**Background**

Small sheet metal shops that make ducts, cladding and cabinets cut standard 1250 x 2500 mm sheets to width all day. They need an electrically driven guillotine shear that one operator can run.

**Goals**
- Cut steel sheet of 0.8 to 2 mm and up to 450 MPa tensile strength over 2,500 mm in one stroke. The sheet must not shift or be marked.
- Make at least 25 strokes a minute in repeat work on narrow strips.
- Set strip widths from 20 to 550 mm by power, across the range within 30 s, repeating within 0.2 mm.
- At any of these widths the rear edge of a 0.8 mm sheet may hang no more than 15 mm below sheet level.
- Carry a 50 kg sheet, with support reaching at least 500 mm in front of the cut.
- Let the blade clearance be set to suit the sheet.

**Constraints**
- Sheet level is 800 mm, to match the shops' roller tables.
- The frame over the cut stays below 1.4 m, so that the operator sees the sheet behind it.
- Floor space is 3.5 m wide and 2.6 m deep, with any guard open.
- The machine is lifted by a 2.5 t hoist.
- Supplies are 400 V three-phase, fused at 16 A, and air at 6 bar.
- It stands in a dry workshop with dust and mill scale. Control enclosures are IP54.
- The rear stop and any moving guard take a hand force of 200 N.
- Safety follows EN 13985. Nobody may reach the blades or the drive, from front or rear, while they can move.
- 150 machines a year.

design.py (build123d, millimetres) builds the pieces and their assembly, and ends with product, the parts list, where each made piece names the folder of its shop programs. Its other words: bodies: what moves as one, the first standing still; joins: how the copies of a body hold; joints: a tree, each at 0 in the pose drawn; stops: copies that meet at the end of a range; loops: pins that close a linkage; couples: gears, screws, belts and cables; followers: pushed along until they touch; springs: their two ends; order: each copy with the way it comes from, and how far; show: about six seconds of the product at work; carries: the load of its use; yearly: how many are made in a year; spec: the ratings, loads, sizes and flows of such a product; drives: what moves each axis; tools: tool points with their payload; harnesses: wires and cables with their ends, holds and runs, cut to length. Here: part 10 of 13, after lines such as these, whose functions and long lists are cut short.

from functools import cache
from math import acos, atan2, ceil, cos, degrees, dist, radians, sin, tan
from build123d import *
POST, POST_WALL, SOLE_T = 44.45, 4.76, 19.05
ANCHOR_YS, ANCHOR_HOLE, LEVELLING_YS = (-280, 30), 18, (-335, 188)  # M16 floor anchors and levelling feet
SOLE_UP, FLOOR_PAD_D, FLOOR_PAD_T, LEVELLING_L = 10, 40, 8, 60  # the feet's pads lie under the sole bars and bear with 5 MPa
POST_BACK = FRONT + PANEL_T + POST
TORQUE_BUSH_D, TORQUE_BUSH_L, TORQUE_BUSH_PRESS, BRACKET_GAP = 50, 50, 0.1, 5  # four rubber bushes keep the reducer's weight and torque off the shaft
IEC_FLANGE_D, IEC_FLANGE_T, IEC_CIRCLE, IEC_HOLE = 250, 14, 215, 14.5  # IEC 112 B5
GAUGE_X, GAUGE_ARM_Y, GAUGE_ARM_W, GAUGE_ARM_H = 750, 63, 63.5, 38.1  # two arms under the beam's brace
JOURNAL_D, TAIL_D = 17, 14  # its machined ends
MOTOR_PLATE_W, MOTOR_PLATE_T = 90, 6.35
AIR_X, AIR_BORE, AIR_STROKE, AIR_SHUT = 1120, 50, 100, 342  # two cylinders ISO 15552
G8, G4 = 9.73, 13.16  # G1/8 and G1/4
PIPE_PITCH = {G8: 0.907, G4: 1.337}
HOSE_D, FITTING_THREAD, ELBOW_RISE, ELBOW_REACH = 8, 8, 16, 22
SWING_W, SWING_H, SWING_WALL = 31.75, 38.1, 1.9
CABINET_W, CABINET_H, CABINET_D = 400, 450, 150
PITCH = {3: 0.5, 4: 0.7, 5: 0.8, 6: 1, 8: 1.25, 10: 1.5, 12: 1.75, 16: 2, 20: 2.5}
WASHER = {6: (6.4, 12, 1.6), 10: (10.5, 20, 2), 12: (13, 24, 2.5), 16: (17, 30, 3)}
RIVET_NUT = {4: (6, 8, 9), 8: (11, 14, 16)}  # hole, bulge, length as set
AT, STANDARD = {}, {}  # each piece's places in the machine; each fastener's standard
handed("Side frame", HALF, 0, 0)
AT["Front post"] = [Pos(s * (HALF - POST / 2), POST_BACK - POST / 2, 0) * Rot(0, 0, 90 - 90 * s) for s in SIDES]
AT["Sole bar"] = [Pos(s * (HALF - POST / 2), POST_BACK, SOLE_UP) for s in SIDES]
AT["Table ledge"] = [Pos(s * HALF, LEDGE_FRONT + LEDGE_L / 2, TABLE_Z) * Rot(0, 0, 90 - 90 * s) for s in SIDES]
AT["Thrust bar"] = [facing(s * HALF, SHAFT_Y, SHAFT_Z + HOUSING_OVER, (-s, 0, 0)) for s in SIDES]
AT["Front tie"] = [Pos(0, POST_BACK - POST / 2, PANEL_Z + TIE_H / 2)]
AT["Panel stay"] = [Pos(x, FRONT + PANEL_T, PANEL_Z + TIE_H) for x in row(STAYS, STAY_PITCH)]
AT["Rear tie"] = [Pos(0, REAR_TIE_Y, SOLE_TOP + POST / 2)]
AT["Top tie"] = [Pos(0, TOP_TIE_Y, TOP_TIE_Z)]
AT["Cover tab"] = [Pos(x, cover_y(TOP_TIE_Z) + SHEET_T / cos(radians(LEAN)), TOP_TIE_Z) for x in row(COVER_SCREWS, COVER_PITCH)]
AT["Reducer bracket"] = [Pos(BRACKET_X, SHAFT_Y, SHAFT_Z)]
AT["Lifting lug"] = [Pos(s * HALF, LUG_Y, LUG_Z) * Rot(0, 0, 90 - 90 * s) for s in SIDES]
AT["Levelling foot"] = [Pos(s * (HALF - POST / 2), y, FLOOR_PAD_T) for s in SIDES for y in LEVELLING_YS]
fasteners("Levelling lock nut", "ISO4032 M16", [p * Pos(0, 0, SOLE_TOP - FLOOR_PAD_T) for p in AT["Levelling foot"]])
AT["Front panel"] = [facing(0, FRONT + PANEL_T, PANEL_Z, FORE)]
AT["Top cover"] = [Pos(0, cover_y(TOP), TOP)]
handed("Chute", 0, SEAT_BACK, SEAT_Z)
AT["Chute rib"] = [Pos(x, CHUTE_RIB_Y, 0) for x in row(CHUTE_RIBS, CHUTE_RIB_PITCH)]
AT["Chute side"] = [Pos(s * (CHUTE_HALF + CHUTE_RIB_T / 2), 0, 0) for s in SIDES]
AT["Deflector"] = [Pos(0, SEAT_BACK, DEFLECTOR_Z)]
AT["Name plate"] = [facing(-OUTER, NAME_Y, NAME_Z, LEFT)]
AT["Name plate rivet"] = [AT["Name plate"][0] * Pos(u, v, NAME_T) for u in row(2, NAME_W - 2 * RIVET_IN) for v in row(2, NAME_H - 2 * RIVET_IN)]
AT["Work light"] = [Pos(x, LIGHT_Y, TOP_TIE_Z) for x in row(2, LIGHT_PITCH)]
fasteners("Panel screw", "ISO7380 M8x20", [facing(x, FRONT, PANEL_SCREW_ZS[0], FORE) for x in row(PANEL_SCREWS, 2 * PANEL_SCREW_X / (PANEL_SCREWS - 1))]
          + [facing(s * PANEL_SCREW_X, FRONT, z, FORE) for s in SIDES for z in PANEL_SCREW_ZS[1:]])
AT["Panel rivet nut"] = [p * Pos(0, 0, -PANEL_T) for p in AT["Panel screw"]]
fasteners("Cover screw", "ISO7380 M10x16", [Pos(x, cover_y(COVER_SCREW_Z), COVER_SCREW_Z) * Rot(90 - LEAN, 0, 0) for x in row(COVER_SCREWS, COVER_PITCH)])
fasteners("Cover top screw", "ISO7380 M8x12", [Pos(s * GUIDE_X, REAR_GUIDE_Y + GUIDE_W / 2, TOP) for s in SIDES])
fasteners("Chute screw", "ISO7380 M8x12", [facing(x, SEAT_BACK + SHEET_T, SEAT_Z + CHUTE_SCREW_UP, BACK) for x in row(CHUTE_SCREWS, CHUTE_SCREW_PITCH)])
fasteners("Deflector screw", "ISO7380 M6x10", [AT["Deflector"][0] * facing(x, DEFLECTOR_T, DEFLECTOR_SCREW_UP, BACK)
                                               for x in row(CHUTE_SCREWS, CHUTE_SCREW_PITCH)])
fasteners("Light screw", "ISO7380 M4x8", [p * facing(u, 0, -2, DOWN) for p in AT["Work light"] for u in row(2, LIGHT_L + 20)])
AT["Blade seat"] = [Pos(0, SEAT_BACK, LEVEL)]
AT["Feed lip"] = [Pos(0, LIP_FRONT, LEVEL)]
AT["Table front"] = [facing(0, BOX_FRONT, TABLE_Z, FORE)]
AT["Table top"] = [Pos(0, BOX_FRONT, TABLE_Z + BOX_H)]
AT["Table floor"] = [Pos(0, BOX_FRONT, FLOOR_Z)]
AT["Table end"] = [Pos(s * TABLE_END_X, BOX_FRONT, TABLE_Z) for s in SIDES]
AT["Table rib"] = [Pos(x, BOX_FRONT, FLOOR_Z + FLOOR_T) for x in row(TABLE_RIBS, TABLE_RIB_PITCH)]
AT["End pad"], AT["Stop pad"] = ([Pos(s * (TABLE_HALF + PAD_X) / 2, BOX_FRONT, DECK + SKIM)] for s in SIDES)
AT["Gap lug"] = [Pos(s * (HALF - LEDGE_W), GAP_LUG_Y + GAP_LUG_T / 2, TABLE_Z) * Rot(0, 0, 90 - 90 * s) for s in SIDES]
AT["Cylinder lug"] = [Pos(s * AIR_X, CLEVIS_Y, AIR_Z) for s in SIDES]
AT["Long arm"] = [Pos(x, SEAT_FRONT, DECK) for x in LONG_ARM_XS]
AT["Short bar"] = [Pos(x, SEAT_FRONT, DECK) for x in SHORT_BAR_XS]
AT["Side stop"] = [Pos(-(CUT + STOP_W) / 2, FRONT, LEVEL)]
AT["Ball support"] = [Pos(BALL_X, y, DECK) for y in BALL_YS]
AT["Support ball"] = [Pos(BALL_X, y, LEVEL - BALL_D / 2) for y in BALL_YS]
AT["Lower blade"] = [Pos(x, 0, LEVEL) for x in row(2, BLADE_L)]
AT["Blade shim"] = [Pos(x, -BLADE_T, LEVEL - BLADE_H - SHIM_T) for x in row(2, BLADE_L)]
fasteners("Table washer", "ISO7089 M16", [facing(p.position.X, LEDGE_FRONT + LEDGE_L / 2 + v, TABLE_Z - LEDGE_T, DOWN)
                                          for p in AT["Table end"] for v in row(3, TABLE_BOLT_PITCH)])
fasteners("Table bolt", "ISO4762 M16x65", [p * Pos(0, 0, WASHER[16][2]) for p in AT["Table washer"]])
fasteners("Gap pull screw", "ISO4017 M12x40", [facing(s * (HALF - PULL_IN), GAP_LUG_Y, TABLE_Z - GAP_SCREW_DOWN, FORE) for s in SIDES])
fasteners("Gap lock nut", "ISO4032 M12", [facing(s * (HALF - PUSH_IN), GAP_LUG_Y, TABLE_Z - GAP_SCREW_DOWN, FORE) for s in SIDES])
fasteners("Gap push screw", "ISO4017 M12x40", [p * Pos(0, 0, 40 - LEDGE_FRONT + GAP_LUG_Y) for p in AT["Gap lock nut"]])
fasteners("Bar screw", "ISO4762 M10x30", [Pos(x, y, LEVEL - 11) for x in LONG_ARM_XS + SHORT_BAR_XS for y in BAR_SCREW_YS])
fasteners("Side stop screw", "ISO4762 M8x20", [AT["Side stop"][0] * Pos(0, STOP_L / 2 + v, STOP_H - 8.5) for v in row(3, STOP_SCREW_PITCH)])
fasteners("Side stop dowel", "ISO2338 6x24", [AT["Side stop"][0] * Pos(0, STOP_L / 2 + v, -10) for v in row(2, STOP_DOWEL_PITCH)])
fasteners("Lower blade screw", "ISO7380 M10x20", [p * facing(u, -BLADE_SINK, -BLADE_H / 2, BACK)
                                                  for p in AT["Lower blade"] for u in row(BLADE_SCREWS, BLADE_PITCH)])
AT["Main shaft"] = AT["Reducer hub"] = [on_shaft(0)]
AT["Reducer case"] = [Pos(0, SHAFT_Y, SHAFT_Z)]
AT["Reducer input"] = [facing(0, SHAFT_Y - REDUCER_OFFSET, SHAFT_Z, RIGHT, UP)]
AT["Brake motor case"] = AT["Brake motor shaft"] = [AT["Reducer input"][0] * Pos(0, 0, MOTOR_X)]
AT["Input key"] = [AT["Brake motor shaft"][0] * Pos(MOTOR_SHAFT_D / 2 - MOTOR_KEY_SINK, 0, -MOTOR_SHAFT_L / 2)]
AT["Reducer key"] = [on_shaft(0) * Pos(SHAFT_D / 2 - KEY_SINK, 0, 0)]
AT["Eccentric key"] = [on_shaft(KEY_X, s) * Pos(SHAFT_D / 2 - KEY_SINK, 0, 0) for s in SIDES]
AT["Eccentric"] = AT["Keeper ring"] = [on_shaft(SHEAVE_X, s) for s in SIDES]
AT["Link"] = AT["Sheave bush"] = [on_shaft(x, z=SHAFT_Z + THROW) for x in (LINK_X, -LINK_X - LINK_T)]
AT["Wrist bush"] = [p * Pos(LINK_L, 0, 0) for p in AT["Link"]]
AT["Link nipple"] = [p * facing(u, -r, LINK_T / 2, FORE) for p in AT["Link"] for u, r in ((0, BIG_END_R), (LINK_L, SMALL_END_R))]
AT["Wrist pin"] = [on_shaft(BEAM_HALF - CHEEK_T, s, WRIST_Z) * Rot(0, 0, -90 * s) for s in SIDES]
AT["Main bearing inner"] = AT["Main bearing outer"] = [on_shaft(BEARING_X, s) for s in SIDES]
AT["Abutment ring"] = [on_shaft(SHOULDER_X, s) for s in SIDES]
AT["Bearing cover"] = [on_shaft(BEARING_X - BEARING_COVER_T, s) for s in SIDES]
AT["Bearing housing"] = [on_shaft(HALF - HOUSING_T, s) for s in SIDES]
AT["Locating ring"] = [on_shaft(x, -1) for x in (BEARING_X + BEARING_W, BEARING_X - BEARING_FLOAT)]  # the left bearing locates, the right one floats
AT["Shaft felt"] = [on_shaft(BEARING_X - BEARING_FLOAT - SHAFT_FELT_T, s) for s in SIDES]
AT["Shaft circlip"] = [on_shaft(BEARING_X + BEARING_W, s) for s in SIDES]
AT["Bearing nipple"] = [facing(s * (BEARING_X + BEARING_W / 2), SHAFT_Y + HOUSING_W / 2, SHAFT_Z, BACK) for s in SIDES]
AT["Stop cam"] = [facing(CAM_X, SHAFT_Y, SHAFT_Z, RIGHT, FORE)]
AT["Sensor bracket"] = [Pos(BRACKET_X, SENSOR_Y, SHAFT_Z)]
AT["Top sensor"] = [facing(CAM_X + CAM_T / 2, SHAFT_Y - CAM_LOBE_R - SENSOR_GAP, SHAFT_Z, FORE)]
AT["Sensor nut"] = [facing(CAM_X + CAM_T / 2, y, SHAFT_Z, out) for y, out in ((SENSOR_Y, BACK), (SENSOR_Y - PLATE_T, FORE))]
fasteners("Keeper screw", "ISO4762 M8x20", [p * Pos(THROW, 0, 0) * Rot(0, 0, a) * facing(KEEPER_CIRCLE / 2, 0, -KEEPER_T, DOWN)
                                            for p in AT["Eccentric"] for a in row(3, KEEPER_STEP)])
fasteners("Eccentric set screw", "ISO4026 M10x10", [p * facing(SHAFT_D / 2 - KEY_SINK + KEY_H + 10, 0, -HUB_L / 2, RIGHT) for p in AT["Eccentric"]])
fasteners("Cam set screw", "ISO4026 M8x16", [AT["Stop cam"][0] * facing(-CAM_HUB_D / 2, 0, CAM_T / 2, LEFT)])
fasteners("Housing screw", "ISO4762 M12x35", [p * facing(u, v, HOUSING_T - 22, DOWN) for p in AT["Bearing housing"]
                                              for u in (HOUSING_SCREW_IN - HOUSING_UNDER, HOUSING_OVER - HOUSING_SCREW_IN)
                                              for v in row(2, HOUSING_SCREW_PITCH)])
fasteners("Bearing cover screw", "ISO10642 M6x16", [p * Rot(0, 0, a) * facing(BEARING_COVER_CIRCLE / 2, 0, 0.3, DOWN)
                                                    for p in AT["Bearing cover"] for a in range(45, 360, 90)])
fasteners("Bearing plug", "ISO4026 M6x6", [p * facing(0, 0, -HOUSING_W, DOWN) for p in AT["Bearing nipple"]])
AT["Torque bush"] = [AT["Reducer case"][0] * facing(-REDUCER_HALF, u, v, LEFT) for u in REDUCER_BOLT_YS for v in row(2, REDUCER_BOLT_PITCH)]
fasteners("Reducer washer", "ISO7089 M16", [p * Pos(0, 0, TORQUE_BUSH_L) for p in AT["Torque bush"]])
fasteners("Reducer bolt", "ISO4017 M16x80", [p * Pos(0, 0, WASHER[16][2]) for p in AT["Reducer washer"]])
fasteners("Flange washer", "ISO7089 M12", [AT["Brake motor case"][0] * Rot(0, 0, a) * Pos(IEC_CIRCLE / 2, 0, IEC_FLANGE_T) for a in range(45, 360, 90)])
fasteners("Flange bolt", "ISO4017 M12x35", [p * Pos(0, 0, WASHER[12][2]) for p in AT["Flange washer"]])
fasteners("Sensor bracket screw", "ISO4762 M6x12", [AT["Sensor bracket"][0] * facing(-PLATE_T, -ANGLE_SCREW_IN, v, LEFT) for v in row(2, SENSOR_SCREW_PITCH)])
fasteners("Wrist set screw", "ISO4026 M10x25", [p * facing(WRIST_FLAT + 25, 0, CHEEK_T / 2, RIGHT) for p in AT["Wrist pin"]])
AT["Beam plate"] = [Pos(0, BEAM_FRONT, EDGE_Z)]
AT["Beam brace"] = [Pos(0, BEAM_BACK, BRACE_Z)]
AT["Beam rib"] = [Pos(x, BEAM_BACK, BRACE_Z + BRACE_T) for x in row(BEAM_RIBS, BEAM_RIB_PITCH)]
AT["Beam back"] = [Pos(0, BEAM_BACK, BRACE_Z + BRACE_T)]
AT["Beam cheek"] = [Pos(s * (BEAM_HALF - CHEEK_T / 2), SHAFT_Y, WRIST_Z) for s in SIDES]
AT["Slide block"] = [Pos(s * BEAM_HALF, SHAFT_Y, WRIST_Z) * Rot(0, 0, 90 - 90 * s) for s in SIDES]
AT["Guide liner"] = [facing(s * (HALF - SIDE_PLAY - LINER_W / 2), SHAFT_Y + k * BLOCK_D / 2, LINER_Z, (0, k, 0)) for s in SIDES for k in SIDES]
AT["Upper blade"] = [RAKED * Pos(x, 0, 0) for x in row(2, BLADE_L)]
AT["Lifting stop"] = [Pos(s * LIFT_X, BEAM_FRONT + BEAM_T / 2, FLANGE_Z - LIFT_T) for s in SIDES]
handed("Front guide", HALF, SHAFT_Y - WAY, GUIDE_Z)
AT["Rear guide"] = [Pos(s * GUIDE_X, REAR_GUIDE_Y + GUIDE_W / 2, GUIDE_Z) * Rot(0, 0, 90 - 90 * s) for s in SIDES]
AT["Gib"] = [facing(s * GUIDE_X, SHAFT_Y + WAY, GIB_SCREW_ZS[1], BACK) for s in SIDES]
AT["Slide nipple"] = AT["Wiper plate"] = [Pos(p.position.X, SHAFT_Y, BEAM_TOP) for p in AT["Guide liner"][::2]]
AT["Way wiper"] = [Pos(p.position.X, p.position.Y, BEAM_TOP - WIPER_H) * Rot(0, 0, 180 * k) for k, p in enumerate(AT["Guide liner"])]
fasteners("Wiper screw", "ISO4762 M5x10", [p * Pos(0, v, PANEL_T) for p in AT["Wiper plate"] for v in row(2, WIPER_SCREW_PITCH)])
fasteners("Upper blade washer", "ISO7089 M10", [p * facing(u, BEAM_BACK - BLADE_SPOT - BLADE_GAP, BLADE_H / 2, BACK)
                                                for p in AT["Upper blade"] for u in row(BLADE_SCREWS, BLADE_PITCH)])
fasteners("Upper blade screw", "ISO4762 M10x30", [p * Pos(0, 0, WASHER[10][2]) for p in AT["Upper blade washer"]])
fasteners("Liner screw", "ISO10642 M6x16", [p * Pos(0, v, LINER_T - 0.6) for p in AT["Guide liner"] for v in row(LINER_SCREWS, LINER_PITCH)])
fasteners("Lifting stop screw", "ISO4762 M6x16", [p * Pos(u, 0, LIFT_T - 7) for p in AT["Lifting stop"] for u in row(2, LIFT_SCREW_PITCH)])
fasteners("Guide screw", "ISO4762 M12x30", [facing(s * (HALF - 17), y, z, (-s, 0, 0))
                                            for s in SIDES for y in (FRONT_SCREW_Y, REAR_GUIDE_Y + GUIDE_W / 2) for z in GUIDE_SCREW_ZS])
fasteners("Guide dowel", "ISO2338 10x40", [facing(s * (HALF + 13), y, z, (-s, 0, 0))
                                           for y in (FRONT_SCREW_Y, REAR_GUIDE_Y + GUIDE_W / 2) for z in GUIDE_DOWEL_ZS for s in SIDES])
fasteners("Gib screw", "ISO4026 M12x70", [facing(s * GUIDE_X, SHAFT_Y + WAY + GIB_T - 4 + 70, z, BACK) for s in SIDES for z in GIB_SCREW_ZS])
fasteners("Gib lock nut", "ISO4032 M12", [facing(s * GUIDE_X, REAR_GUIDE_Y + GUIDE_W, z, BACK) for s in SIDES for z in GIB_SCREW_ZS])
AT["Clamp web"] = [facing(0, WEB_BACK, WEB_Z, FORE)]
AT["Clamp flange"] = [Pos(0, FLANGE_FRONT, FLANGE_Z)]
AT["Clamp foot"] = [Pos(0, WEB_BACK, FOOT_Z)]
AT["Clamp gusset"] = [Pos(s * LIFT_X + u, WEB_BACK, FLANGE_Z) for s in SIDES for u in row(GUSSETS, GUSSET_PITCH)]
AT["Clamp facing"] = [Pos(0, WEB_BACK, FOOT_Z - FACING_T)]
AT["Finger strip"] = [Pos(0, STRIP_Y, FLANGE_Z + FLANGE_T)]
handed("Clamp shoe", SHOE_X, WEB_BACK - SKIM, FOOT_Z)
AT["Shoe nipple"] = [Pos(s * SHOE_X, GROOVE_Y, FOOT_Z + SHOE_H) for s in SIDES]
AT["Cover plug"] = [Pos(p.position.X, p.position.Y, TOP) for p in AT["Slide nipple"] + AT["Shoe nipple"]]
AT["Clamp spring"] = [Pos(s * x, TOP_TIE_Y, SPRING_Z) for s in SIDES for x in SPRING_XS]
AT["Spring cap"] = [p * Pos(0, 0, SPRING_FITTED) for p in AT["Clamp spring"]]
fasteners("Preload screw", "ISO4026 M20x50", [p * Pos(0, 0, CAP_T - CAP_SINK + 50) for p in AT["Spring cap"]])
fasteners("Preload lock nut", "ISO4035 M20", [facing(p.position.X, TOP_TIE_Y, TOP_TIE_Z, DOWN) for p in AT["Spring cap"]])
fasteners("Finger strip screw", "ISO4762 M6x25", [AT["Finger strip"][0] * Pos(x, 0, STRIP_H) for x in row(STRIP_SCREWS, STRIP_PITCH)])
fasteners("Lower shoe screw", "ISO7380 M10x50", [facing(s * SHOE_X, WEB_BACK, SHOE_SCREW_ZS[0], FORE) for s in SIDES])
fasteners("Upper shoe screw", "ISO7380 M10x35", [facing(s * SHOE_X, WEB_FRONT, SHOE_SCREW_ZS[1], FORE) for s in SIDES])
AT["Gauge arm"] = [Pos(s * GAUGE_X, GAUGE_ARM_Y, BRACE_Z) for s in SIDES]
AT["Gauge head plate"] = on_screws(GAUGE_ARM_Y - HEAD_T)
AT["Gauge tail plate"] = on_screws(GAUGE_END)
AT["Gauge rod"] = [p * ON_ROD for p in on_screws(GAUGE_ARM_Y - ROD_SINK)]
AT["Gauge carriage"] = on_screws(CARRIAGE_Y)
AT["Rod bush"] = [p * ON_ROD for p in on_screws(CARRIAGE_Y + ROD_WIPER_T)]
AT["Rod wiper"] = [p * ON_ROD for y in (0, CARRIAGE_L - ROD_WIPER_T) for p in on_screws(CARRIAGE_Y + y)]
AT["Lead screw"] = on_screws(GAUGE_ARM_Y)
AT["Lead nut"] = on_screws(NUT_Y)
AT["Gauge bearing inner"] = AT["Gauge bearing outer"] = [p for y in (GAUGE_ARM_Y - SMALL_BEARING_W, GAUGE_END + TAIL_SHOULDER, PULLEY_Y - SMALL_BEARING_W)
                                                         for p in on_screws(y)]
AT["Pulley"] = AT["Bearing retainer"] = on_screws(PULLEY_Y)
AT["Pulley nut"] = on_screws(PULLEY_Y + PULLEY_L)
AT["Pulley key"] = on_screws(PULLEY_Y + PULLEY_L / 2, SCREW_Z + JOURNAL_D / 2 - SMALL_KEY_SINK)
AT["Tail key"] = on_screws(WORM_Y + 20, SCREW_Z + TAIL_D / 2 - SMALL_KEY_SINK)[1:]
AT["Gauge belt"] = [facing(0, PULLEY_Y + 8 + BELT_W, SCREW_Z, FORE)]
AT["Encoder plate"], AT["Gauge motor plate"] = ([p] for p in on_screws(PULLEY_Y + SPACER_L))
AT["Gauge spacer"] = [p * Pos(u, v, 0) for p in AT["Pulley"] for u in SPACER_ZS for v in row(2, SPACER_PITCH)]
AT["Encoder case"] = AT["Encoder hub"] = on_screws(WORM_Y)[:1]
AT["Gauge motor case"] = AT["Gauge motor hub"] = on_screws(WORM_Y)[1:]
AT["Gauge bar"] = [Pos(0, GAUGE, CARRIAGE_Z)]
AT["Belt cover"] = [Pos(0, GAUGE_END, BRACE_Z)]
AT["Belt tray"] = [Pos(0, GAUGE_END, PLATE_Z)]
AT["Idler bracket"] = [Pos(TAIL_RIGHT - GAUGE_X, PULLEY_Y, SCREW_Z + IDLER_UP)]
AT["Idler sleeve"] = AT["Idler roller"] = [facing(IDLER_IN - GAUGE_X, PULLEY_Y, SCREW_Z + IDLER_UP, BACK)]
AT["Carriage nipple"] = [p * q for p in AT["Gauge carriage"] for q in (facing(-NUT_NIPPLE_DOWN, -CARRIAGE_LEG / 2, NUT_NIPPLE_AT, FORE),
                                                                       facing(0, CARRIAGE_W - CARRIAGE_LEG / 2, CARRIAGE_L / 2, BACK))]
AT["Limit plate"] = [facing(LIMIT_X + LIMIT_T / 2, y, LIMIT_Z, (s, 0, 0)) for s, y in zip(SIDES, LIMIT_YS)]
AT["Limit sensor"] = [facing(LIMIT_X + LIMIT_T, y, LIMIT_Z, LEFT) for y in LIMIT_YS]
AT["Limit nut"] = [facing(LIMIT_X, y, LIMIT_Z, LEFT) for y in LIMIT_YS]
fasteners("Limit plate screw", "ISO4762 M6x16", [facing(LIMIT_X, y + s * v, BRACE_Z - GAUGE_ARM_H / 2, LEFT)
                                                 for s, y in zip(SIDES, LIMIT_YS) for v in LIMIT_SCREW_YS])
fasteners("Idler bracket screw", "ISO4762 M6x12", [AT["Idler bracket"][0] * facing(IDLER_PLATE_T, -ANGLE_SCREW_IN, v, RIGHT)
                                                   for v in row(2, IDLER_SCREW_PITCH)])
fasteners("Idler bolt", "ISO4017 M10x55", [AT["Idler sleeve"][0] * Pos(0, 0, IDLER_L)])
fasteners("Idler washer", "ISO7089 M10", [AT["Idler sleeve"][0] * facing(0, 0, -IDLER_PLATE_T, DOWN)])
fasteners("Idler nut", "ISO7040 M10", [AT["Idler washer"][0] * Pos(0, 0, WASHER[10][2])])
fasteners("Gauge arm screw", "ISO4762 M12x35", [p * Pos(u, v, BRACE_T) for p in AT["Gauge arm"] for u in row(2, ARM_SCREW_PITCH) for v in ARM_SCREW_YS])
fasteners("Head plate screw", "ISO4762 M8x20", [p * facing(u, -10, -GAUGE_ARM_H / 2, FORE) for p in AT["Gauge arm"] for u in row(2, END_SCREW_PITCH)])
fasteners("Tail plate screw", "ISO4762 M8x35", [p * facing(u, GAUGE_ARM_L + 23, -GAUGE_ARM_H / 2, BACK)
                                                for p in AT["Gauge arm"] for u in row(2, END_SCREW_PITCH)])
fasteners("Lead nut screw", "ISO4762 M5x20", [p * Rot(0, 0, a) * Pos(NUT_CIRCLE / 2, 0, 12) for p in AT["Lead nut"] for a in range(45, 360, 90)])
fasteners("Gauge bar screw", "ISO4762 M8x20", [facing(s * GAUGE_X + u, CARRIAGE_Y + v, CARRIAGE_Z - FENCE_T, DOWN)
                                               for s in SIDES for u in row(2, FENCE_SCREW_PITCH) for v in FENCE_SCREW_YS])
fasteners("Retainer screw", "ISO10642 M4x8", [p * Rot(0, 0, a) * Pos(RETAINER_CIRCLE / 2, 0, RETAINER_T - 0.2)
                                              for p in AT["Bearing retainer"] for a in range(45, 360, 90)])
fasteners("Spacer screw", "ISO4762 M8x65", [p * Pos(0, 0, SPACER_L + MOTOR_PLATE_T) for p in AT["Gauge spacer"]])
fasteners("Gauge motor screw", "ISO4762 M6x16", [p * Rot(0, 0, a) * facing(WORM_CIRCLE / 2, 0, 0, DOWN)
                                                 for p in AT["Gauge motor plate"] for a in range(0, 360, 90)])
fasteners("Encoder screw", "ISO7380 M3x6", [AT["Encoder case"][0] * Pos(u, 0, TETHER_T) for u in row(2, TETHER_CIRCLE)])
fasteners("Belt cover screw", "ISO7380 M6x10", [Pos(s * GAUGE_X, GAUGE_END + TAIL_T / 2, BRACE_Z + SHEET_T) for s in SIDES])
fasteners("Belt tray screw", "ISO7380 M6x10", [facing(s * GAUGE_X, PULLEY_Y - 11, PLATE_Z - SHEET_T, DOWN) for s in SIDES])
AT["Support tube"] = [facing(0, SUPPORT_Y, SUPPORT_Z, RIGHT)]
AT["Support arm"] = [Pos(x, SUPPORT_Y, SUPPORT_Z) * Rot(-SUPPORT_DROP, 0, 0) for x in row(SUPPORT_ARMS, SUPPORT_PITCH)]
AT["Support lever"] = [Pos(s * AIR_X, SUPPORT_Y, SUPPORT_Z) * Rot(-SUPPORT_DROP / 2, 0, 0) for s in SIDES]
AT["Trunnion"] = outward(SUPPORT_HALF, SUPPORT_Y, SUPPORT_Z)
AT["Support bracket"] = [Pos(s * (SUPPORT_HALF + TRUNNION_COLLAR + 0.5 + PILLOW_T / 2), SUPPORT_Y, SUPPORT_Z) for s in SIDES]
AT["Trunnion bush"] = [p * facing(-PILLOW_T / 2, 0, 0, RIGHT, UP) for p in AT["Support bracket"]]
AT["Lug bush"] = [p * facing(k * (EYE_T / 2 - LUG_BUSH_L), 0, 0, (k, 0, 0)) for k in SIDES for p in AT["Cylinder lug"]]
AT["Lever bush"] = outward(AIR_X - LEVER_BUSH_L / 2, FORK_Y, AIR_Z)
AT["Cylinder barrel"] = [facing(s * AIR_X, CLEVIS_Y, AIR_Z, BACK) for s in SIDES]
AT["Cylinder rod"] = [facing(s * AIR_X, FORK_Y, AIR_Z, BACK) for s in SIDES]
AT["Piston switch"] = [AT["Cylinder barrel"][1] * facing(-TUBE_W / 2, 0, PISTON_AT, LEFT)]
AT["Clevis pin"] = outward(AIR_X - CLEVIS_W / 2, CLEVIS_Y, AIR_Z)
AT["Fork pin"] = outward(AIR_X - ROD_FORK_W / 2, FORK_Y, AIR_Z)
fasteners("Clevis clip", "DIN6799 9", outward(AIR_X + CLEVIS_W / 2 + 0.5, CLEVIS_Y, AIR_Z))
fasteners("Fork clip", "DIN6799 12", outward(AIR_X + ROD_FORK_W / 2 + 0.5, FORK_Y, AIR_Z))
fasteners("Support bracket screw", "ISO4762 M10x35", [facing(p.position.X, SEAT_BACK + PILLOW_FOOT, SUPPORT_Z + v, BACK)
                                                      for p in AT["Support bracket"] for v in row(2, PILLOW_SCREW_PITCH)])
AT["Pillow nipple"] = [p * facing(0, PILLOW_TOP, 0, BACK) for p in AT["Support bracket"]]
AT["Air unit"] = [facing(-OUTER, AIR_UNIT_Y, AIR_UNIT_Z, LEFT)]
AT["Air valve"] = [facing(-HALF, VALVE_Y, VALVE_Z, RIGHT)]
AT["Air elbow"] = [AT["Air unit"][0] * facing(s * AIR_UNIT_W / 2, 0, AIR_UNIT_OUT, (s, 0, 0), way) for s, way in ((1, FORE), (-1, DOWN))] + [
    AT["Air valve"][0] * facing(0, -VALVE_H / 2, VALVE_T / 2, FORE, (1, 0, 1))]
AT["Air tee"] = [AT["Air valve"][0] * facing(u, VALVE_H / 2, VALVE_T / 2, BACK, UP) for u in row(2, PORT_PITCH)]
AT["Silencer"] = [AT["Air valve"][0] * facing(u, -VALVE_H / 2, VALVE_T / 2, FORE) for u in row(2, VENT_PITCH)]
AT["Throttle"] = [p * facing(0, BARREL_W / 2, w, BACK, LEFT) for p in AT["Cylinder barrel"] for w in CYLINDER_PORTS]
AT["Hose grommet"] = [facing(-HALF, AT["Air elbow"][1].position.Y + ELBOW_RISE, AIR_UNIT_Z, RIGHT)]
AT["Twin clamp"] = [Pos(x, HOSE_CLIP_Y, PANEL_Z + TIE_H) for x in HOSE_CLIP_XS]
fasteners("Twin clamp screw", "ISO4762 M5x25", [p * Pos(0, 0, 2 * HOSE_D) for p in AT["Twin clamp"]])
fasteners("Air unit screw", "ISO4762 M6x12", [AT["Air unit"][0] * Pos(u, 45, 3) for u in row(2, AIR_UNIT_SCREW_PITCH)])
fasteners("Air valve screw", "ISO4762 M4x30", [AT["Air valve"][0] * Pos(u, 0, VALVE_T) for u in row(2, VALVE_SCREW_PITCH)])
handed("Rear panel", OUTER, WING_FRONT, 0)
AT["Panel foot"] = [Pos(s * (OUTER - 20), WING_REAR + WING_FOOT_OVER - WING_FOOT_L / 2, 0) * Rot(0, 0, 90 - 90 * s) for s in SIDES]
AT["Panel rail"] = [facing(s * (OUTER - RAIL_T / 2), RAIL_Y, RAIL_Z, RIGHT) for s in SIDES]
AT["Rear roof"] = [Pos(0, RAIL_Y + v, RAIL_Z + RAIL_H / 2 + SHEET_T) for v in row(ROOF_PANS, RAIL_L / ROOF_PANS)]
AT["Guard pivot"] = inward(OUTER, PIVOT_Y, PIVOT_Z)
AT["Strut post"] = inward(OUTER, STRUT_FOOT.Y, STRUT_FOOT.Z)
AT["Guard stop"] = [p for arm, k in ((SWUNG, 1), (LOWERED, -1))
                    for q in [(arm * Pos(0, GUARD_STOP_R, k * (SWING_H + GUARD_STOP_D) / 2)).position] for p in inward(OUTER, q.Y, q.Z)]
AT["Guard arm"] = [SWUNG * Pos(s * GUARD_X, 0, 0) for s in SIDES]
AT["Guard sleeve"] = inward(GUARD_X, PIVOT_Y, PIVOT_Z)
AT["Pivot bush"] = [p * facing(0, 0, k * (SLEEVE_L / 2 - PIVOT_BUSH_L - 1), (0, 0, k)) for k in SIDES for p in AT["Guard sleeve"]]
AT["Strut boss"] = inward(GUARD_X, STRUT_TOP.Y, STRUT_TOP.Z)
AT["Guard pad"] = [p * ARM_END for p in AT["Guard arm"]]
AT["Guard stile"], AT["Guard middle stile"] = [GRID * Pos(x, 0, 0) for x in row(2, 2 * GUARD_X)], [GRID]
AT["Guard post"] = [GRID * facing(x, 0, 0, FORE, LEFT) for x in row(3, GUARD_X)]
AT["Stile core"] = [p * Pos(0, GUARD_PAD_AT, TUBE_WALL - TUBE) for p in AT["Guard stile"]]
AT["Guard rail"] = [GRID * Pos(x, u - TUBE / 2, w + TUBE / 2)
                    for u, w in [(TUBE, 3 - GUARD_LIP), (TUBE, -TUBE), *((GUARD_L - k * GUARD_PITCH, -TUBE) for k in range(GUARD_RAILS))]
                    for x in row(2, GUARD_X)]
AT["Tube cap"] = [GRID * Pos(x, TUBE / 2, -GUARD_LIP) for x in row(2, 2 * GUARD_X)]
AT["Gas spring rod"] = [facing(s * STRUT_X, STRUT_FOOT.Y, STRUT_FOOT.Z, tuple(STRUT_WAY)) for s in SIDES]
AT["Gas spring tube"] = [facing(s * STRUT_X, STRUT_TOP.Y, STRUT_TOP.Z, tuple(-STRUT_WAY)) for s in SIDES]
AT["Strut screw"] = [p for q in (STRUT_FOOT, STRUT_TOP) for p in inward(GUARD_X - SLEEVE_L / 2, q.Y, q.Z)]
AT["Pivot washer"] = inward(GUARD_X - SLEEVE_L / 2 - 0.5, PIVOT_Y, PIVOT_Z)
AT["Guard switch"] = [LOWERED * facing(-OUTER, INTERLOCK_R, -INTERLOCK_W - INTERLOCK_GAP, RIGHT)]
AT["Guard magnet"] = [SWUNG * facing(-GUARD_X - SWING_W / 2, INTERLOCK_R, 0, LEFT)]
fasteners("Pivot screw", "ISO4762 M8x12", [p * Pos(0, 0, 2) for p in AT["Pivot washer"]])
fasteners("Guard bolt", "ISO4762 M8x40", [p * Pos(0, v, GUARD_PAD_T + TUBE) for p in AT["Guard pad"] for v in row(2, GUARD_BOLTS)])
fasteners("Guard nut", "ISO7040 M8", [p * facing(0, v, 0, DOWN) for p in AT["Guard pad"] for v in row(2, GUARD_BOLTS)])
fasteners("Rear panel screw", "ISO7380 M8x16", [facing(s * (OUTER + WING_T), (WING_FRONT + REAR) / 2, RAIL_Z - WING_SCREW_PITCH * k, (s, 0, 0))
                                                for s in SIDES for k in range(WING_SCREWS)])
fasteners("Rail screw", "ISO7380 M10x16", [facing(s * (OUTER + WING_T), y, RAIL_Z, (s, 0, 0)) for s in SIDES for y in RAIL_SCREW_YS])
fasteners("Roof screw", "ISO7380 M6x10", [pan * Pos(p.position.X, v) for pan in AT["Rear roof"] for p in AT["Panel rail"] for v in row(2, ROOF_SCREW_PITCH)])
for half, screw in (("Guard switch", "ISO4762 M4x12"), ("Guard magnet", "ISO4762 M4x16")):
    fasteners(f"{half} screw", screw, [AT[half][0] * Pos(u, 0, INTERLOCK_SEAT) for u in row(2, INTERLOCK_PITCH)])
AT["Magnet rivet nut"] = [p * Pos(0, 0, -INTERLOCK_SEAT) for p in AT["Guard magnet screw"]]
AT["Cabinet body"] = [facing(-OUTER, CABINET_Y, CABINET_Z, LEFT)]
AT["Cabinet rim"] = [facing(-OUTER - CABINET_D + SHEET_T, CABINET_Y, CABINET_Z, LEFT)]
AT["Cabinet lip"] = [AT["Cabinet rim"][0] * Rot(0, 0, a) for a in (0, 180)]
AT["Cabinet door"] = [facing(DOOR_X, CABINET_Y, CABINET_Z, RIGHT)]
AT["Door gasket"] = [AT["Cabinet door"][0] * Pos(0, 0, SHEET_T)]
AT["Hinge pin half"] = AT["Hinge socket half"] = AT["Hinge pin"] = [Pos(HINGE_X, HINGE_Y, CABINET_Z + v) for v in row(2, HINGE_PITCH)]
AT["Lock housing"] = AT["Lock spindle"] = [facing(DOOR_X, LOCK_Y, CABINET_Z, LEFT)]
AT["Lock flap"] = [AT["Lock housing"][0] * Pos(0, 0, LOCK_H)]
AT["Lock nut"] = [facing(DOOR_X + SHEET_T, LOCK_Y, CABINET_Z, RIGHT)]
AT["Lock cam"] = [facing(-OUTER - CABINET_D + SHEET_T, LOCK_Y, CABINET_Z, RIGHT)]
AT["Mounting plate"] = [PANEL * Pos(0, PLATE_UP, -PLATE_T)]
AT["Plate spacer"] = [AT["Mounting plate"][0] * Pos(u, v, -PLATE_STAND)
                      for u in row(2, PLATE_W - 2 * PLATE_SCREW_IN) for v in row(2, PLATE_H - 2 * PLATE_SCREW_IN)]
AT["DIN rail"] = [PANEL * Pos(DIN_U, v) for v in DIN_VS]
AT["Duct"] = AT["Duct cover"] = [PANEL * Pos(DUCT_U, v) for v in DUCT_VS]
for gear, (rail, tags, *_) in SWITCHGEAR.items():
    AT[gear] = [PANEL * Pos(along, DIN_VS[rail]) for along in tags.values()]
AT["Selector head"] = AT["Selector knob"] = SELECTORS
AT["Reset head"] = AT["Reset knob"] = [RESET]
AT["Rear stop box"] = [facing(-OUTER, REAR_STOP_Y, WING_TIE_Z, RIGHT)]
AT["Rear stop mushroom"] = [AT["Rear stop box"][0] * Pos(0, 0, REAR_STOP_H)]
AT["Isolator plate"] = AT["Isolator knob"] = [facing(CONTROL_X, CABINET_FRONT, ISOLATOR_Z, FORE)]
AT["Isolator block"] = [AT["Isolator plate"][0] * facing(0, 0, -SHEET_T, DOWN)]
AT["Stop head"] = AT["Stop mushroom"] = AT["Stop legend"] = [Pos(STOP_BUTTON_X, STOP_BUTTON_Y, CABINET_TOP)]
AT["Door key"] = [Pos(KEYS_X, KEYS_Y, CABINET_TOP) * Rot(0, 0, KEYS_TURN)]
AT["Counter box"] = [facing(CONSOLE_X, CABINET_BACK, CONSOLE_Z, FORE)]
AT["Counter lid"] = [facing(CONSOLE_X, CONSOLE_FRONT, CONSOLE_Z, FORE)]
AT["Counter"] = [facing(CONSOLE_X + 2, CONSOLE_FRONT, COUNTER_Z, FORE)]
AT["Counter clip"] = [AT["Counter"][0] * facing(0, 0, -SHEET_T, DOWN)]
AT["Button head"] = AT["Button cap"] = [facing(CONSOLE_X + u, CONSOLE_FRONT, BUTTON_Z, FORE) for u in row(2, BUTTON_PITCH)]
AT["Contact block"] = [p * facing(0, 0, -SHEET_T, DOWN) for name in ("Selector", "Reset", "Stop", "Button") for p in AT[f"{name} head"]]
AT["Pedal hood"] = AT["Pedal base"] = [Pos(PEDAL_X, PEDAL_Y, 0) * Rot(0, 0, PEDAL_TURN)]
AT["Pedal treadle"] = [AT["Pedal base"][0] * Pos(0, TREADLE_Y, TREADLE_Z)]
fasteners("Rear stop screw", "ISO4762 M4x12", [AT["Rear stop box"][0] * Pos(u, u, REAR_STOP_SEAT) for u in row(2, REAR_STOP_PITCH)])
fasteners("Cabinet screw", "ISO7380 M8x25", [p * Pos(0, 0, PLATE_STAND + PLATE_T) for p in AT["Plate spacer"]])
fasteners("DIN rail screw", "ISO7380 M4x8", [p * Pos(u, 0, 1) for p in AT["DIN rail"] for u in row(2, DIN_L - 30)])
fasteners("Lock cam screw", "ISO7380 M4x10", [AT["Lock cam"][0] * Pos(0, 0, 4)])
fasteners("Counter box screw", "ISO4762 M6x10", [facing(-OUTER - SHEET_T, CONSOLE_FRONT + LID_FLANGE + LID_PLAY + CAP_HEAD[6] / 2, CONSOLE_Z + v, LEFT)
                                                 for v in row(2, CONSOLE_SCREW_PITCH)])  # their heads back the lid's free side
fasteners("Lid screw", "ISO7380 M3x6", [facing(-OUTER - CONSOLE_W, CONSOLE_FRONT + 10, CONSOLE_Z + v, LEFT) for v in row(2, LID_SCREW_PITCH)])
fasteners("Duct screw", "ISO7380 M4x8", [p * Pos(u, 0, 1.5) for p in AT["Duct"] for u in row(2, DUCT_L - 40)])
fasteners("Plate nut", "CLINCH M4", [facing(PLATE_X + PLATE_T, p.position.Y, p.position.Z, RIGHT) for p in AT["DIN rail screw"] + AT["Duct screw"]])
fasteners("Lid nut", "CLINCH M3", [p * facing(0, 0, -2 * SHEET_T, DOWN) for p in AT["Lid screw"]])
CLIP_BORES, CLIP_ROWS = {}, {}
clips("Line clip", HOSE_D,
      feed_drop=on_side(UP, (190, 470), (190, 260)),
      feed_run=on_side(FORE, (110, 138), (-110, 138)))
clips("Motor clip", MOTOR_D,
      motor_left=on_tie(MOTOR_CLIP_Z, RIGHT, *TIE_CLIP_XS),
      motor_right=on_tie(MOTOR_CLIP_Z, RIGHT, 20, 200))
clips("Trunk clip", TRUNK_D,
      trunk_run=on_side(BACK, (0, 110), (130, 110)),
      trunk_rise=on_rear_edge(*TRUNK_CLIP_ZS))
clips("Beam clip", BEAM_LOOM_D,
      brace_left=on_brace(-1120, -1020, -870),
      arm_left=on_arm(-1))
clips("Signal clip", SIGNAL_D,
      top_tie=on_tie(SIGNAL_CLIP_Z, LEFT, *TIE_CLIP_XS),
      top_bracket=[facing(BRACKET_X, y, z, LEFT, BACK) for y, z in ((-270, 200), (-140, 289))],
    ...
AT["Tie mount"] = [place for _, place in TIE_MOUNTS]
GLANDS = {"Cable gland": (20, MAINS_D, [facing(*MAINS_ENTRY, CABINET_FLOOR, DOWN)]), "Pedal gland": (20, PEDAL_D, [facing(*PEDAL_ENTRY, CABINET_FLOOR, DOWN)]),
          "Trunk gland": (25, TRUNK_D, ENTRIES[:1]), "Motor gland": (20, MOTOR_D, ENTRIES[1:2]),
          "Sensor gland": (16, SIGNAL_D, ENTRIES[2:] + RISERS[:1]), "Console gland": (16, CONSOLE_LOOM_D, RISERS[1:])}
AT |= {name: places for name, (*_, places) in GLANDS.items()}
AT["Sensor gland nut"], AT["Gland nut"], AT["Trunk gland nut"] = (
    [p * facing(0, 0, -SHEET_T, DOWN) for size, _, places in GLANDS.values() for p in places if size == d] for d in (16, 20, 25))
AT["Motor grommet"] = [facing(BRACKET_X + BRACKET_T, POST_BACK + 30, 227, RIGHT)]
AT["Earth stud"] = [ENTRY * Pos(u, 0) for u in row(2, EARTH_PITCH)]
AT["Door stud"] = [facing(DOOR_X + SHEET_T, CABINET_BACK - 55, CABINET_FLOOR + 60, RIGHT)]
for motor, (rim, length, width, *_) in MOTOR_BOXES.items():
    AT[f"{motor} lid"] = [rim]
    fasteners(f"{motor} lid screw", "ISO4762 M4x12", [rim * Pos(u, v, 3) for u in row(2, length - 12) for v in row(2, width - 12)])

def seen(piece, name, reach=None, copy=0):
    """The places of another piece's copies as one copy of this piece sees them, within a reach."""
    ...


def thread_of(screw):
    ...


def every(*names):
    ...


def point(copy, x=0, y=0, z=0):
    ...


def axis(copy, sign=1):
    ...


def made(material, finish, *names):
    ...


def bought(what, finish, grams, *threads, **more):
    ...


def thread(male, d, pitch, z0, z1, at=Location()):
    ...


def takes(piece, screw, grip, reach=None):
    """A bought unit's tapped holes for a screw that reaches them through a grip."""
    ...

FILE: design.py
def ports(piece, fitting, d, depth):
    """A bought unit's pipe threads for the fittings that stand on it."""
    return [thread(False, d, PIPE_PITCH[d], 0, -depth, p) for p in seen(piece, fitting, AIR_SHUT)]


def pairs(first, second, how="weld"):
    """Joins each copy of one piece to the like-numbered copy of another, or to its only one."""
    others = every(*([f"{second} right", f"{second} left"] if second not in AT else [second]))
    return [[copy, others[k % len(others)], how] for k, copy in enumerate(every(first))]


def to_all(first, second):
    return [[a, b, "weld"] for a in every(first) for b in every(second)]


def put(name, way, travel):
    return {"put": [name] if name[0] == "@" or name[-1].isdigit() else every(name), "from": list(way), "travel": travel}


def singly(name, way, travel):
    return [put(copy, way, travel) for copy in every(name)]


def axially(name, travel=None, sign=1, which=slice(None)):
    """Steps that bring copies in along their own z axes, one step for each direction."""
    travel = travel or (thread_of(name)[1] + 10 if "x" in STANDARD[name] else 30)
    ways = {}
    for copy in every(name)[which]:
        ways.setdefault(tuple(axis(copy, sign)), []).append(copy)
    return [{"put": names, "from": list(way), "travel": travel} for way, names in ways.items()]


def round_about(steps, *moves):
    """The same steps, with further moves that lead out of the machine."""
    return [{"put": step["put"], "path": [[step["travel"] * v for v in step["from"]], *moves]} for step in steps]


def through_door(name, travel, which=slice(None)):
    return [{"put": [copy], "path": [axis(copy, travel), [-CABINET_D, 0, 0]]} for copy in every(name)[which]]


def clips_of(*labels):
    return [copy for name, which in map(CLIP_ROWS.get, labels) for piece in (name, f"{name} screw") for copy in every(piece)[which]]


def clipped_on(*labels):
    return [step for name, which in map(CLIP_ROWS.get, labels) for step in (*axially(name, 20, which=which), *axially(f"{name} screw", which=which))]


def unit(names, travel, sign=1, which=slice(None)):
    """Steps that bring in the parts of each bought unit together, along the first one's z axis."""
    return [{"put": list(parts), "from": axis(parts[0], sign), "travel": travel} for parts in list(zip(*map(every, names)))[which]]


def group(name, first, *steps):
    return {"group": name, "steps": [{"put": [first]}, *steps]}


def joint(name, kind, on, moves, copy, way=None, span=None, **more):
    return {"name": name, "type": kind, "on": on, "moves": moves, "at": point(copy),
            "axis": list(way or axis(copy)), **({"range": span} if span else {}), **more}


ORANGE, YELLOW, GREY, WHITE, SLATE = "#cc4004 paint", "#d8ca05 paint", "#bcbcbc paint", "#d8d8d6 paint", "#6c6c6c paint"
BLACK, PLASTIC, BLUE = "blackened steel", "black plastic", "#3d5a80 paint"
S235, S355, DC01, C45 = "mild steel S235", "structural steel S355", "steel DC01", "steel C45"
HANDS = {"right": 1, "left": 2}
STILES = ["Guard stile-1", "Guard middle stile-1", "Guard stile-2"]

REDUCER = "parallel-shaft helical reducer, size 87, 48:1, hollow shaft 60, input for IEC 112 B5"
BRAKE_MOTOR = "three-phase motor IEC 112M B5, 400 V 4 kW 1440 rpm, spring brake 40 N m with hand release"
GAUGE_MOTOR = "worm gear motor 030, 5:1, 400 V 0.18 kW, hollow shaft 14"
ENCODER = "hollow-shaft encoder 50, 24 V, 100 pulses, bore 14, with clamp ring and spring tether"
LEAD_SET = "lead screw Tr24x5 with machined ends and bronze flange nut"
MAIN_BEARING = "spherical roller bearing 22211 with grease groove, 55 x 100 x 25"
CYLINDER = "air cylinder ISO 15552, 50 x 100, with magnetic piston, rear clevis and rod fork"
GAS_SPRING = "gas spring 400 N, stroke 250, with eyes"
BALL_UNIT = "ball transfer unit 25.4, stud M10"
IDLER = "belt tension roller 40 x 26 on two ball bearings, bore 10"
LOCK = "quarter-turn cabinet lock with dust flap"
SELECTOR = "two-position selector switch head 22 mm with legend plate"
RESET_SWITCH = "spring-return selector switch head 22 mm with legend plate"
BUTTON = "push button head 22 mm, green, with legend plate"
STOP = "emergency stop head 22 mm, latching"
REAR_STOP = "emergency stop station 24 V, latching, two contacts, with two glands"
ISOLATOR = "padlockable rotary handle for a main switch"
PEDAL = "safety foot switch 24 V with hood, one contact that closes and one that opens"

PIECES = {
    **made(S235, ORANGE, "Side frame right", "Side frame left", "Front post", "Sole bar", "Table ledge", "Thrust bar", "Front tie", "Rear tie", "Top tie",
           "Panel stay", "Cover tab", "Reducer bracket", "Lifting lug", "Rear panel right", "Rear panel left",
           "Panel foot", "Panel rail", "Strut post", "Guard stop", "Guard arm", "Guard sleeve", "Strut boss"),
    **made(S355, ORANGE, "Guard pivot", "Guard pad"),
    **made(DC01, ORANGE, "Front panel", "Chute right", "Chute left", "Chute rib", "Chute side", "Deflector", "Rear roof"),
    **made(DC01, GREY, "Top cover"),
    **made("aluminium 5052-H32", "#f5e214 paint", "Name plate"),
    **made(S235, SLATE, "Blade seat", "Table front", "Table floor", "Table end", "Table rib", "Gap lug", "Cylinder lug",
           "Support tube", "Support arm", "Support lever", "Trunnion", "Support bracket"),
    **made(S235, "steel", "Table top", "End pad", "Stop pad", "Feed lip"),
    **made(S235, BLACK, "Long arm", "Short bar", "Keeper ring", "Bearing cover", "Stop cam", "Gauge arm",
           "Gauge head plate", "Gauge tail plate", "Gauge carriage",
           "Gauge spacer", "Gauge motor plate", "Encoder plate", "Idler bracket", "Limit plate"),
    **made(S235, "black paint", "Gauge bar"),
    **made(S235, "zinc steel", "Side stop"),
    **made(S355, "zinc steel", "Stile core"),
    **made(DC01, "zinc steel", "Sensor bracket", "Mounting plate", "Bearing retainer", "Wiper plate"),
    **made("felt", "#d8d2c0 felt", "Way wiper", "Rod wiper", "Shaft felt"),
    **made("tool steel O1", "steel", "Upper blade", "Lower blade"),
    **made(DC01, "steel", "Blade shim", "Locating ring"),
    **made(C45, "steel", "Main shaft", "Abutment ring", "Front guide right", "Front guide left", "Rear guide", "Spring cap"),
    **made(S355, SLATE, "Link", "Bearing housing", "Beam plate", "Beam brace", "Beam rib", "Beam back", "Beam cheek", "Slide block"),
    **made("bronze CuSn12", "bronze", "Sheave bush", "Wrist bush", "Guide liner", "Rod bush", "Trunnion bush"),
    **made("alloy steel 42CrMo4", "steel", "Wrist pin", "Gib", "Lifting stop"),
    **made("hardened shaft steel", "steel", "Gauge rod"),
    **made(S235, YELLOW, "Clamp web", "Clamp flange", "Clamp gusset", "Clamp foot", "Finger strip"),
    **made(S355, YELLOW, "Guard stile", "Guard middle stile", "Guard post", "Guard rail"),
    **made(DC01, YELLOW, "Belt cover", "Belt tray"),
    **made("rubber NBR", "black rubber", "Clamp facing"),
    **made("cast iron", "cast iron", "Clamp shoe right", "Clamp shoe left"),
    **made("ductile iron GJS-600", "cast iron", "Eccentric"),
    **made("spring steel", BLACK, "Clamp spring"),
    **made(DC01, WHITE, "Cabinet body", "Cabinet rim", "Cabinet lip", "Cabinet door", "Counter box", "Counter lid"),
    **made("foam", "black rubber", "Door gasket"),
    **{name: {"bought": standard, "finish": {"Rear panel screw": ORANGE, "Plate nut": "zinc steel", "Lid nut": "zinc steel"}.get(name, BLACK)}
       for name, standard in STANDARD.items()},
    "Name plate rivet": bought("drive rivet 3 x 6", "brass", 0.5),
    "Levelling foot": bought("levelling foot M16x60 with hexagon socket and steel pad 40, 20 kN", "zinc steel", 150, thread(True, 16, PITCH[16], 0, LEVELLING_L)),
    **{f"{name} rivet nut": bought(f"knurled blind rivet nut M{d} with small head", "zinc steel", d - 3,
                                   thread(False, d, PITCH[d], -wall - 1.5, -RIVET_NUT[d][2]), material="cold-heading steel C10C", set=True)
       for name, d, wall in (("Panel", 8, POST_WALL), ("Magnet", 4, SWING_WALL))},
    "Cover plug": bought("snap-in blanking plug for a hole of 16", "grey plastic", 1, material="PA6"),
    "Work light": bought("LED strip lamp 24 V 10 W", "aluminium", 300),
    "Ball support": bought(BALL_UNIT, BLACK, 90, thread(True, 10, 1.5, 0, -14)),
    "Support ball": bought(BALL_UNIT, "chrome", 67),
    "Reducer case": bought(REDUCER, BLUE, 66000, *takes("Reducer case", "Reducer bolt", TORQUE_BUSH_L + WASHER[16][2]),
                           *takes("Reducer case", "Flange bolt", IEC_FLANGE_T + WASHER[12][2])),
    "Reducer hub": bought(REDUCER, "steel", 16000),
    "Reducer input": bought(REDUCER, "steel", 8000),
    "Torque bush": bought("rubber-metal bush 16 x 50 x 40/50 for a torque arm", "zinc steel", 230),
    "Brake motor case": bought(BRAKE_MOTOR, BLUE, 30000, *takes("Brake motor case", "Brake motor lid screw", 3)),
    "Brake motor shaft": bought(BRAKE_MOTOR, "steel", 10000),
    "Brake motor lid": bought("terminal box lid, IEC size 112", BLUE, 120),
    "Input key": bought("parallel key DIN 6885 A 8 x 7 x 50", "steel", 21),
    "Reducer key": bought("parallel key DIN 6885 A 18 x 11 x 180", "steel", 270),
    "Eccentric key": bought("parallel key DIN 6885 A 18 x 11 x 90", "steel", 135),
    "Main bearing inner": bought(MAIN_BEARING, "steel", 540),
    "Main bearing outer": bought(MAIN_BEARING, "steel", 310),
    "Shaft circlip": bought("circlip DIN 471 55 x 2", BLACK, 11, material="spring steel"),
    "Top sensor": bought("inductive sensor M18, 24 V", "chrome", 70, thread(True, 18, 1, 0, 50)),
    "Sensor nut": bought("sensor nut M18x1", "chrome", 6, thread(False, 18, 1, 0, 4)),
    "Lead screw": bought(LEAD_SET, "steel", 2300, thread(True, JOURNAL_D, 1, -1, 8, seen("Lead screw", "Pulley nut")[0])),
    "Lead nut": bought(LEAD_SET, "bronze", 480),
    "Gauge bearing inner": {"bought": "BEARING 6203"},
    "Gauge bearing outer": {"bought": "BEARING 6203"},
    "Pulley": bought("timing pulley 24-8M-20, bore 17 with keyway", BLACK, 520),
    "Pulley nut": bought("self-locking shaft nut M17x1", "steel", 12, thread(False, 17, 1, 0, 6)),
    "Pulley key": bought("parallel key DIN 6885 A 5 x 5 x 25", "steel", 5),
    "Tail key": bought("parallel key DIN 6885 A 5 x 5 x 25 for the hollow shaft", "steel", 5),
    "Gauge belt": bought("timing belt 3200-8M-20", "black rubber", 370, material="rubber"),
    "Gauge motor case": bought(GAUGE_MOTOR, BLUE, 5300, *takes("Gauge motor case", "Gauge motor screw", MOTOR_PLATE_T, GAUGE_X),
                               *takes("Gauge motor case", "Gauge motor lid screw", 3)),
    "Gauge motor lid": bought("terminal box lid, IEC size 63", BLUE, 60),
    "Gauge motor hub": bought(GAUGE_MOTOR, "steel", 240),
    "Encoder case": bought(ENCODER, PLASTIC, 200),
    "Encoder hub": bought(ENCODER, "steel", 100),
    "Cylinder barrel": bought(CYLINDER, "aluminium", 1500, *ports("Cylinder barrel", "Throttle", G4, 12.5)),
    "Cylinder rod": bought(CYLINDER, "chrome", 950),
    "Piston switch": bought("reed switch 24 V 0.5 A for a slot of 5, with clamp screw and lead", PLASTIC, 10),
    "Lug bush": bought("PTFE-lined wrapped bush ISO 3547, 12 x 14 x 15", "bronze", 4),
    "Lever bush": bought("PTFE-lined wrapped bush ISO 3547, 16 x 18 x 15", "bronze", 6),
    "Pivot bush": bought("PTFE-lined wrapped bush ISO 3547, 16 x 18 x 20", "bronze", 8),
    "Clevis pin": bought("clevis pin 12 x 65 with groove", "zinc steel", 62),
    "Fork pin": bought("clevis pin 16 x 37 with groove", "zinc steel", 66),
    "Air unit": bought("filter regulator G1/4 with gauge and lockable dump valve", "aluminium", 550, *ports("Air unit", "Air elbow", G4, 12.5)),
    "Air valve": bought("solenoid valve 5/3 G1/4 with closed centre and hand override, two coils 24 V 3 W", "aluminium", 280,
                        *ports("Air valve", "Air elbow", G4, 10), *ports("Air valve", "Air tee", G4, 10), *ports("Air valve", "Silencer", G8, 10)),
    "Air elbow": bought("push-in swivel elbow G1/4 for hose 8", PLASTIC, 18, thread(True, G4, PIPE_PITCH[G4], 0, -FITTING_THREAD)),
    "Air tee": bought("push-in swivel run tee G1/4 for hose 8", PLASTIC, 24, thread(True, G4, PIPE_PITCH[G4], 0, -FITTING_THREAD)),
    "Throttle": bought("one-way exhaust throttle G1/4, push-in for hose 8", PLASTIC, 35, thread(True, G4, PIPE_PITCH[G4], 0, -FITTING_THREAD)),
    "Silencer": bought("sintered bronze silencer G1/8", "bronze", 8, thread(True, G8, PIPE_PITCH[G8], 0, -6)),
    "Hose grommet": bought("snap-in grommet 11 x 14", PLASTIC, 2, material="PA6"),
    "Twin clamp": bought("twin hose clamp 2 x 8 for an M5 screw", PLASTIC, 10, material="PP"),
    **{name: bought(f"rubber-lined P-clip DIN 3016, {d} x 12", "zinc steel", 2 + d // 3) for name, d in CLIP_BORES.items()},
    **{f"{name} nipple": bought("grease nipple DIN 71412 A M6", "zinc steel", 3, thread(True, 6, 1, 0, -5.5))
       for name in ("Link", "Bearing", "Slide", "Shoe", "Carriage", "Pillow")},
    "Idler sleeve": bought(IDLER, "steel", 70),
    "Idler roller": bought(IDLER, "zinc steel", 150),
    "Limit sensor": bought("inductive sensor M12, 24 V, normally closed", "chrome", 30, thread(True, 12, 1, 0, 35)),
    "Limit nut": bought("sensor nut M12x1", "chrome", 3, thread(False, 12, 1, 0, 4)),
    "Tube cap": bought("ribbed plug for square tube 22", PLASTIC, 4, material="HDPE"),
    "Gas spring tube": bought(GAS_SPRING, "black paint", 330),
    "Gas spring rod": bought(GAS_SPRING, "chrome", 210),
    "Strut screw": bought("shoulder screw ISO 7379 10 x 12, M8", BLACK, 22, thread(True, 8, 1.25, 0, -13)),
    "Pivot washer": bought("large washer ISO 7093 for M8", "zinc steel", 6),
    "Guard switch": bought("non-contact safety switch 24 V, two contacts", "yellow plastic", 60),
    "Guard magnet": bought("coded magnet for the guard's interlock", "yellow plastic", 20),
    "Hinge pin half": bought("weld-on hinge 12 x 60, half that holds the pin", WHITE, 36, material=S235),
    "Hinge socket half": bought("weld-on hinge 12 x 60, socket half", WHITE, 35, material=S235),
    "Hinge pin": bought("headed drive-in pin for a weld-on hinge 12 x 60", "zinc steel", 16, material=C45),
    "Lock housing": bought(LOCK, "dark grey plastic", 35, thread(True, 22, 1.5, 0, -18)),
    "Lock spindle": bought(LOCK, "dark grey plastic", 30, thread(False, 4, 0.7, -30.3, -18.6)),
    "Lock flap": bought(LOCK, "dark grey plastic", 3),
    "Lock nut": bought("thin nut M22x1.5", "zinc steel", 8, thread(False, 22, 1.5, 0, 4)),
    "Lock cam": bought("cam for a quarter-turn lock, square 8", "zinc steel", 20),
    "Door key": bought("two cabinet keys on a ring", "chrome", 20),
    "Plate spacer": bought("spacer sleeve 8.4 x 16 x 10", "zinc steel", 11),
    "DIN rail": bought("DIN rail 35 x 7.5", "zinc steel", 95),
    "Motor breaker": bought("motor circuit breaker 400 V, 6 to 10 A", "grey plastic", 280),
    "Gauge breaker": bought("motor circuit breaker 400 V, 0.63 to 1 A", "grey plastic", 260),
    "Control breaker": bought("two-pole circuit breaker 400 V 2 A", "white plastic", 220),
    "Power supply": bought("DIN rail power supply 400 V to 24 V 60 W", "grey plastic", 400),
    "Safety controller": bought("programmable safety controller 24 V with press functions, 10 inputs, 6 safe outputs", "yellow plastic", 290),
    "Main contactor": bought("contactor 400 V 25 A with mirror contact and auxiliary contact, coil 24 V", "dark grey plastic", 530),
    "Gauge inverter": bought("frequency inverter 400 V 0.37 kW with safe torque off, for a DIN rail", "dark grey plastic", 800),
    "Terminal strip": bought("push-in terminal strip, 34 ways, 4 mm2, with bridges", "grey plastic", 320),
    "Duct": bought("slotted wiring duct 25 x 60", "grey plastic", 41, material="PVC"),
    "Duct cover": bought("cover for a wiring duct 25", "grey plastic", 14, material="PVC"),
    "Earth stud": bought("screw-in earth stud M6 with nut", "brass", 12, thread(True, 6, 1, 0, -11)),
    "Door stud": bought("weld-on earth stud M6 with nut", "zinc steel", 9, material=S235),
    "Tie mount": bought("self-adhesive cable tie mount 28 x 28", PLASTIC, 2, material="ABS"),
    "Motor grommet": bought("snap-in grommet 16 x 20", PLASTIC, 3, material="PA6"),
    "Selector head": bought(SELECTOR, PLASTIC, 20, thread(True, 22, 1.5, 0, -18)),
    "Selector knob": bought(SELECTOR, PLASTIC, 8),
    "Reset head": bought(RESET_SWITCH, PLASTIC, 20, thread(True, 22, 1.5, 0, -18)),
    "Reset knob": bought(RESET_SWITCH, PLASTIC, 8),
    "Button head": bought(BUTTON, PLASTIC, 20, thread(True, 22, 1.5, 0, -18)),
    "Button cap": bought(BUTTON, "#12805c plastic", 5),
    "Stop head": bought(STOP, PLASTIC, 22, thread(True, 22, 1.5, 0, -18)),
    "Stop mushroom": bought(STOP, "#d2404a plastic", 18),
    "Rear stop box": bought(REAR_STOP, "yellow plastic", 190),
    "Rear stop mushroom": bought(REAR_STOP, "#d2404a plastic", 18),
    "Stop legend": bought("round legend plate 60 for a 22 mm hole", "#d9d2a8 plastic", 2.5, material="PVC"),
    "Contact block": bought("contact block 24 V 6 A with fixing collar", "dark grey plastic", 35, thread(False, 22, 1.5, 0, 20)),
    "Isolator plate": bought(ISOLATOR, "#c8c8c8 plastic", 50, thread(True, 22, 1.5, 0, -18)),
    "Isolator knob": bought(ISOLATOR, PLASTIC, 30),
    "Isolator block": bought("main switch, three poles, 400 V 25 A", "dark grey plastic", 140, thread(False, 22, 1.5, 0, 20)),
    "Counter": bought("positioning counter 96 x 48, six digits, with outputs forward, reverse and creep, 24 V 3 W", PLASTIC, 250),
    "Counter clip": bought("panel clip for a 96 x 48 instrument", PLASTIC, 15),
    **{name: bought(f"cable gland M{GLANDS[name][0]}x1.5, sealing {what}", PLASTIC, 12, thread(True, GLANDS[name][0], 1.5, 0, -9))
       for name, what in zip(GLANDS, ("10 to 14", "7 to 12", "seven cables", "6 to 12", "4 to 8", "seven wires"))},
    "Trunk gland nut": bought("gland nut M25x1.5", PLASTIC, 3, thread(False, 25, 1.5, 0, 6)),
    "Gland nut": bought("gland nut M20x1.5", PLASTIC, 2, thread(False, 20, 1.5, 0, 6)),
    "Sensor gland nut": bought("gland nut M16x1.5", PLASTIC, 2, thread(False, 16, 1.5, 0, 5)),
    "Pedal hood": bought(PEDAL, "#dcb63c paint", 550),
    "Pedal base": bought(PEDAL, "#38383a paint", 600),
    "Pedal treadle": bought(PEDAL, "#808084 paint", 110),
}
# Adjusting screws that carry a lock nut run in these tapped holes
PIECES["Sole bar"]["threads"] = [thread(False, 16, PITCH[16], 0, SOLE_T, Pos(0, y - POST_BACK)) for y in LEVELLING_YS]
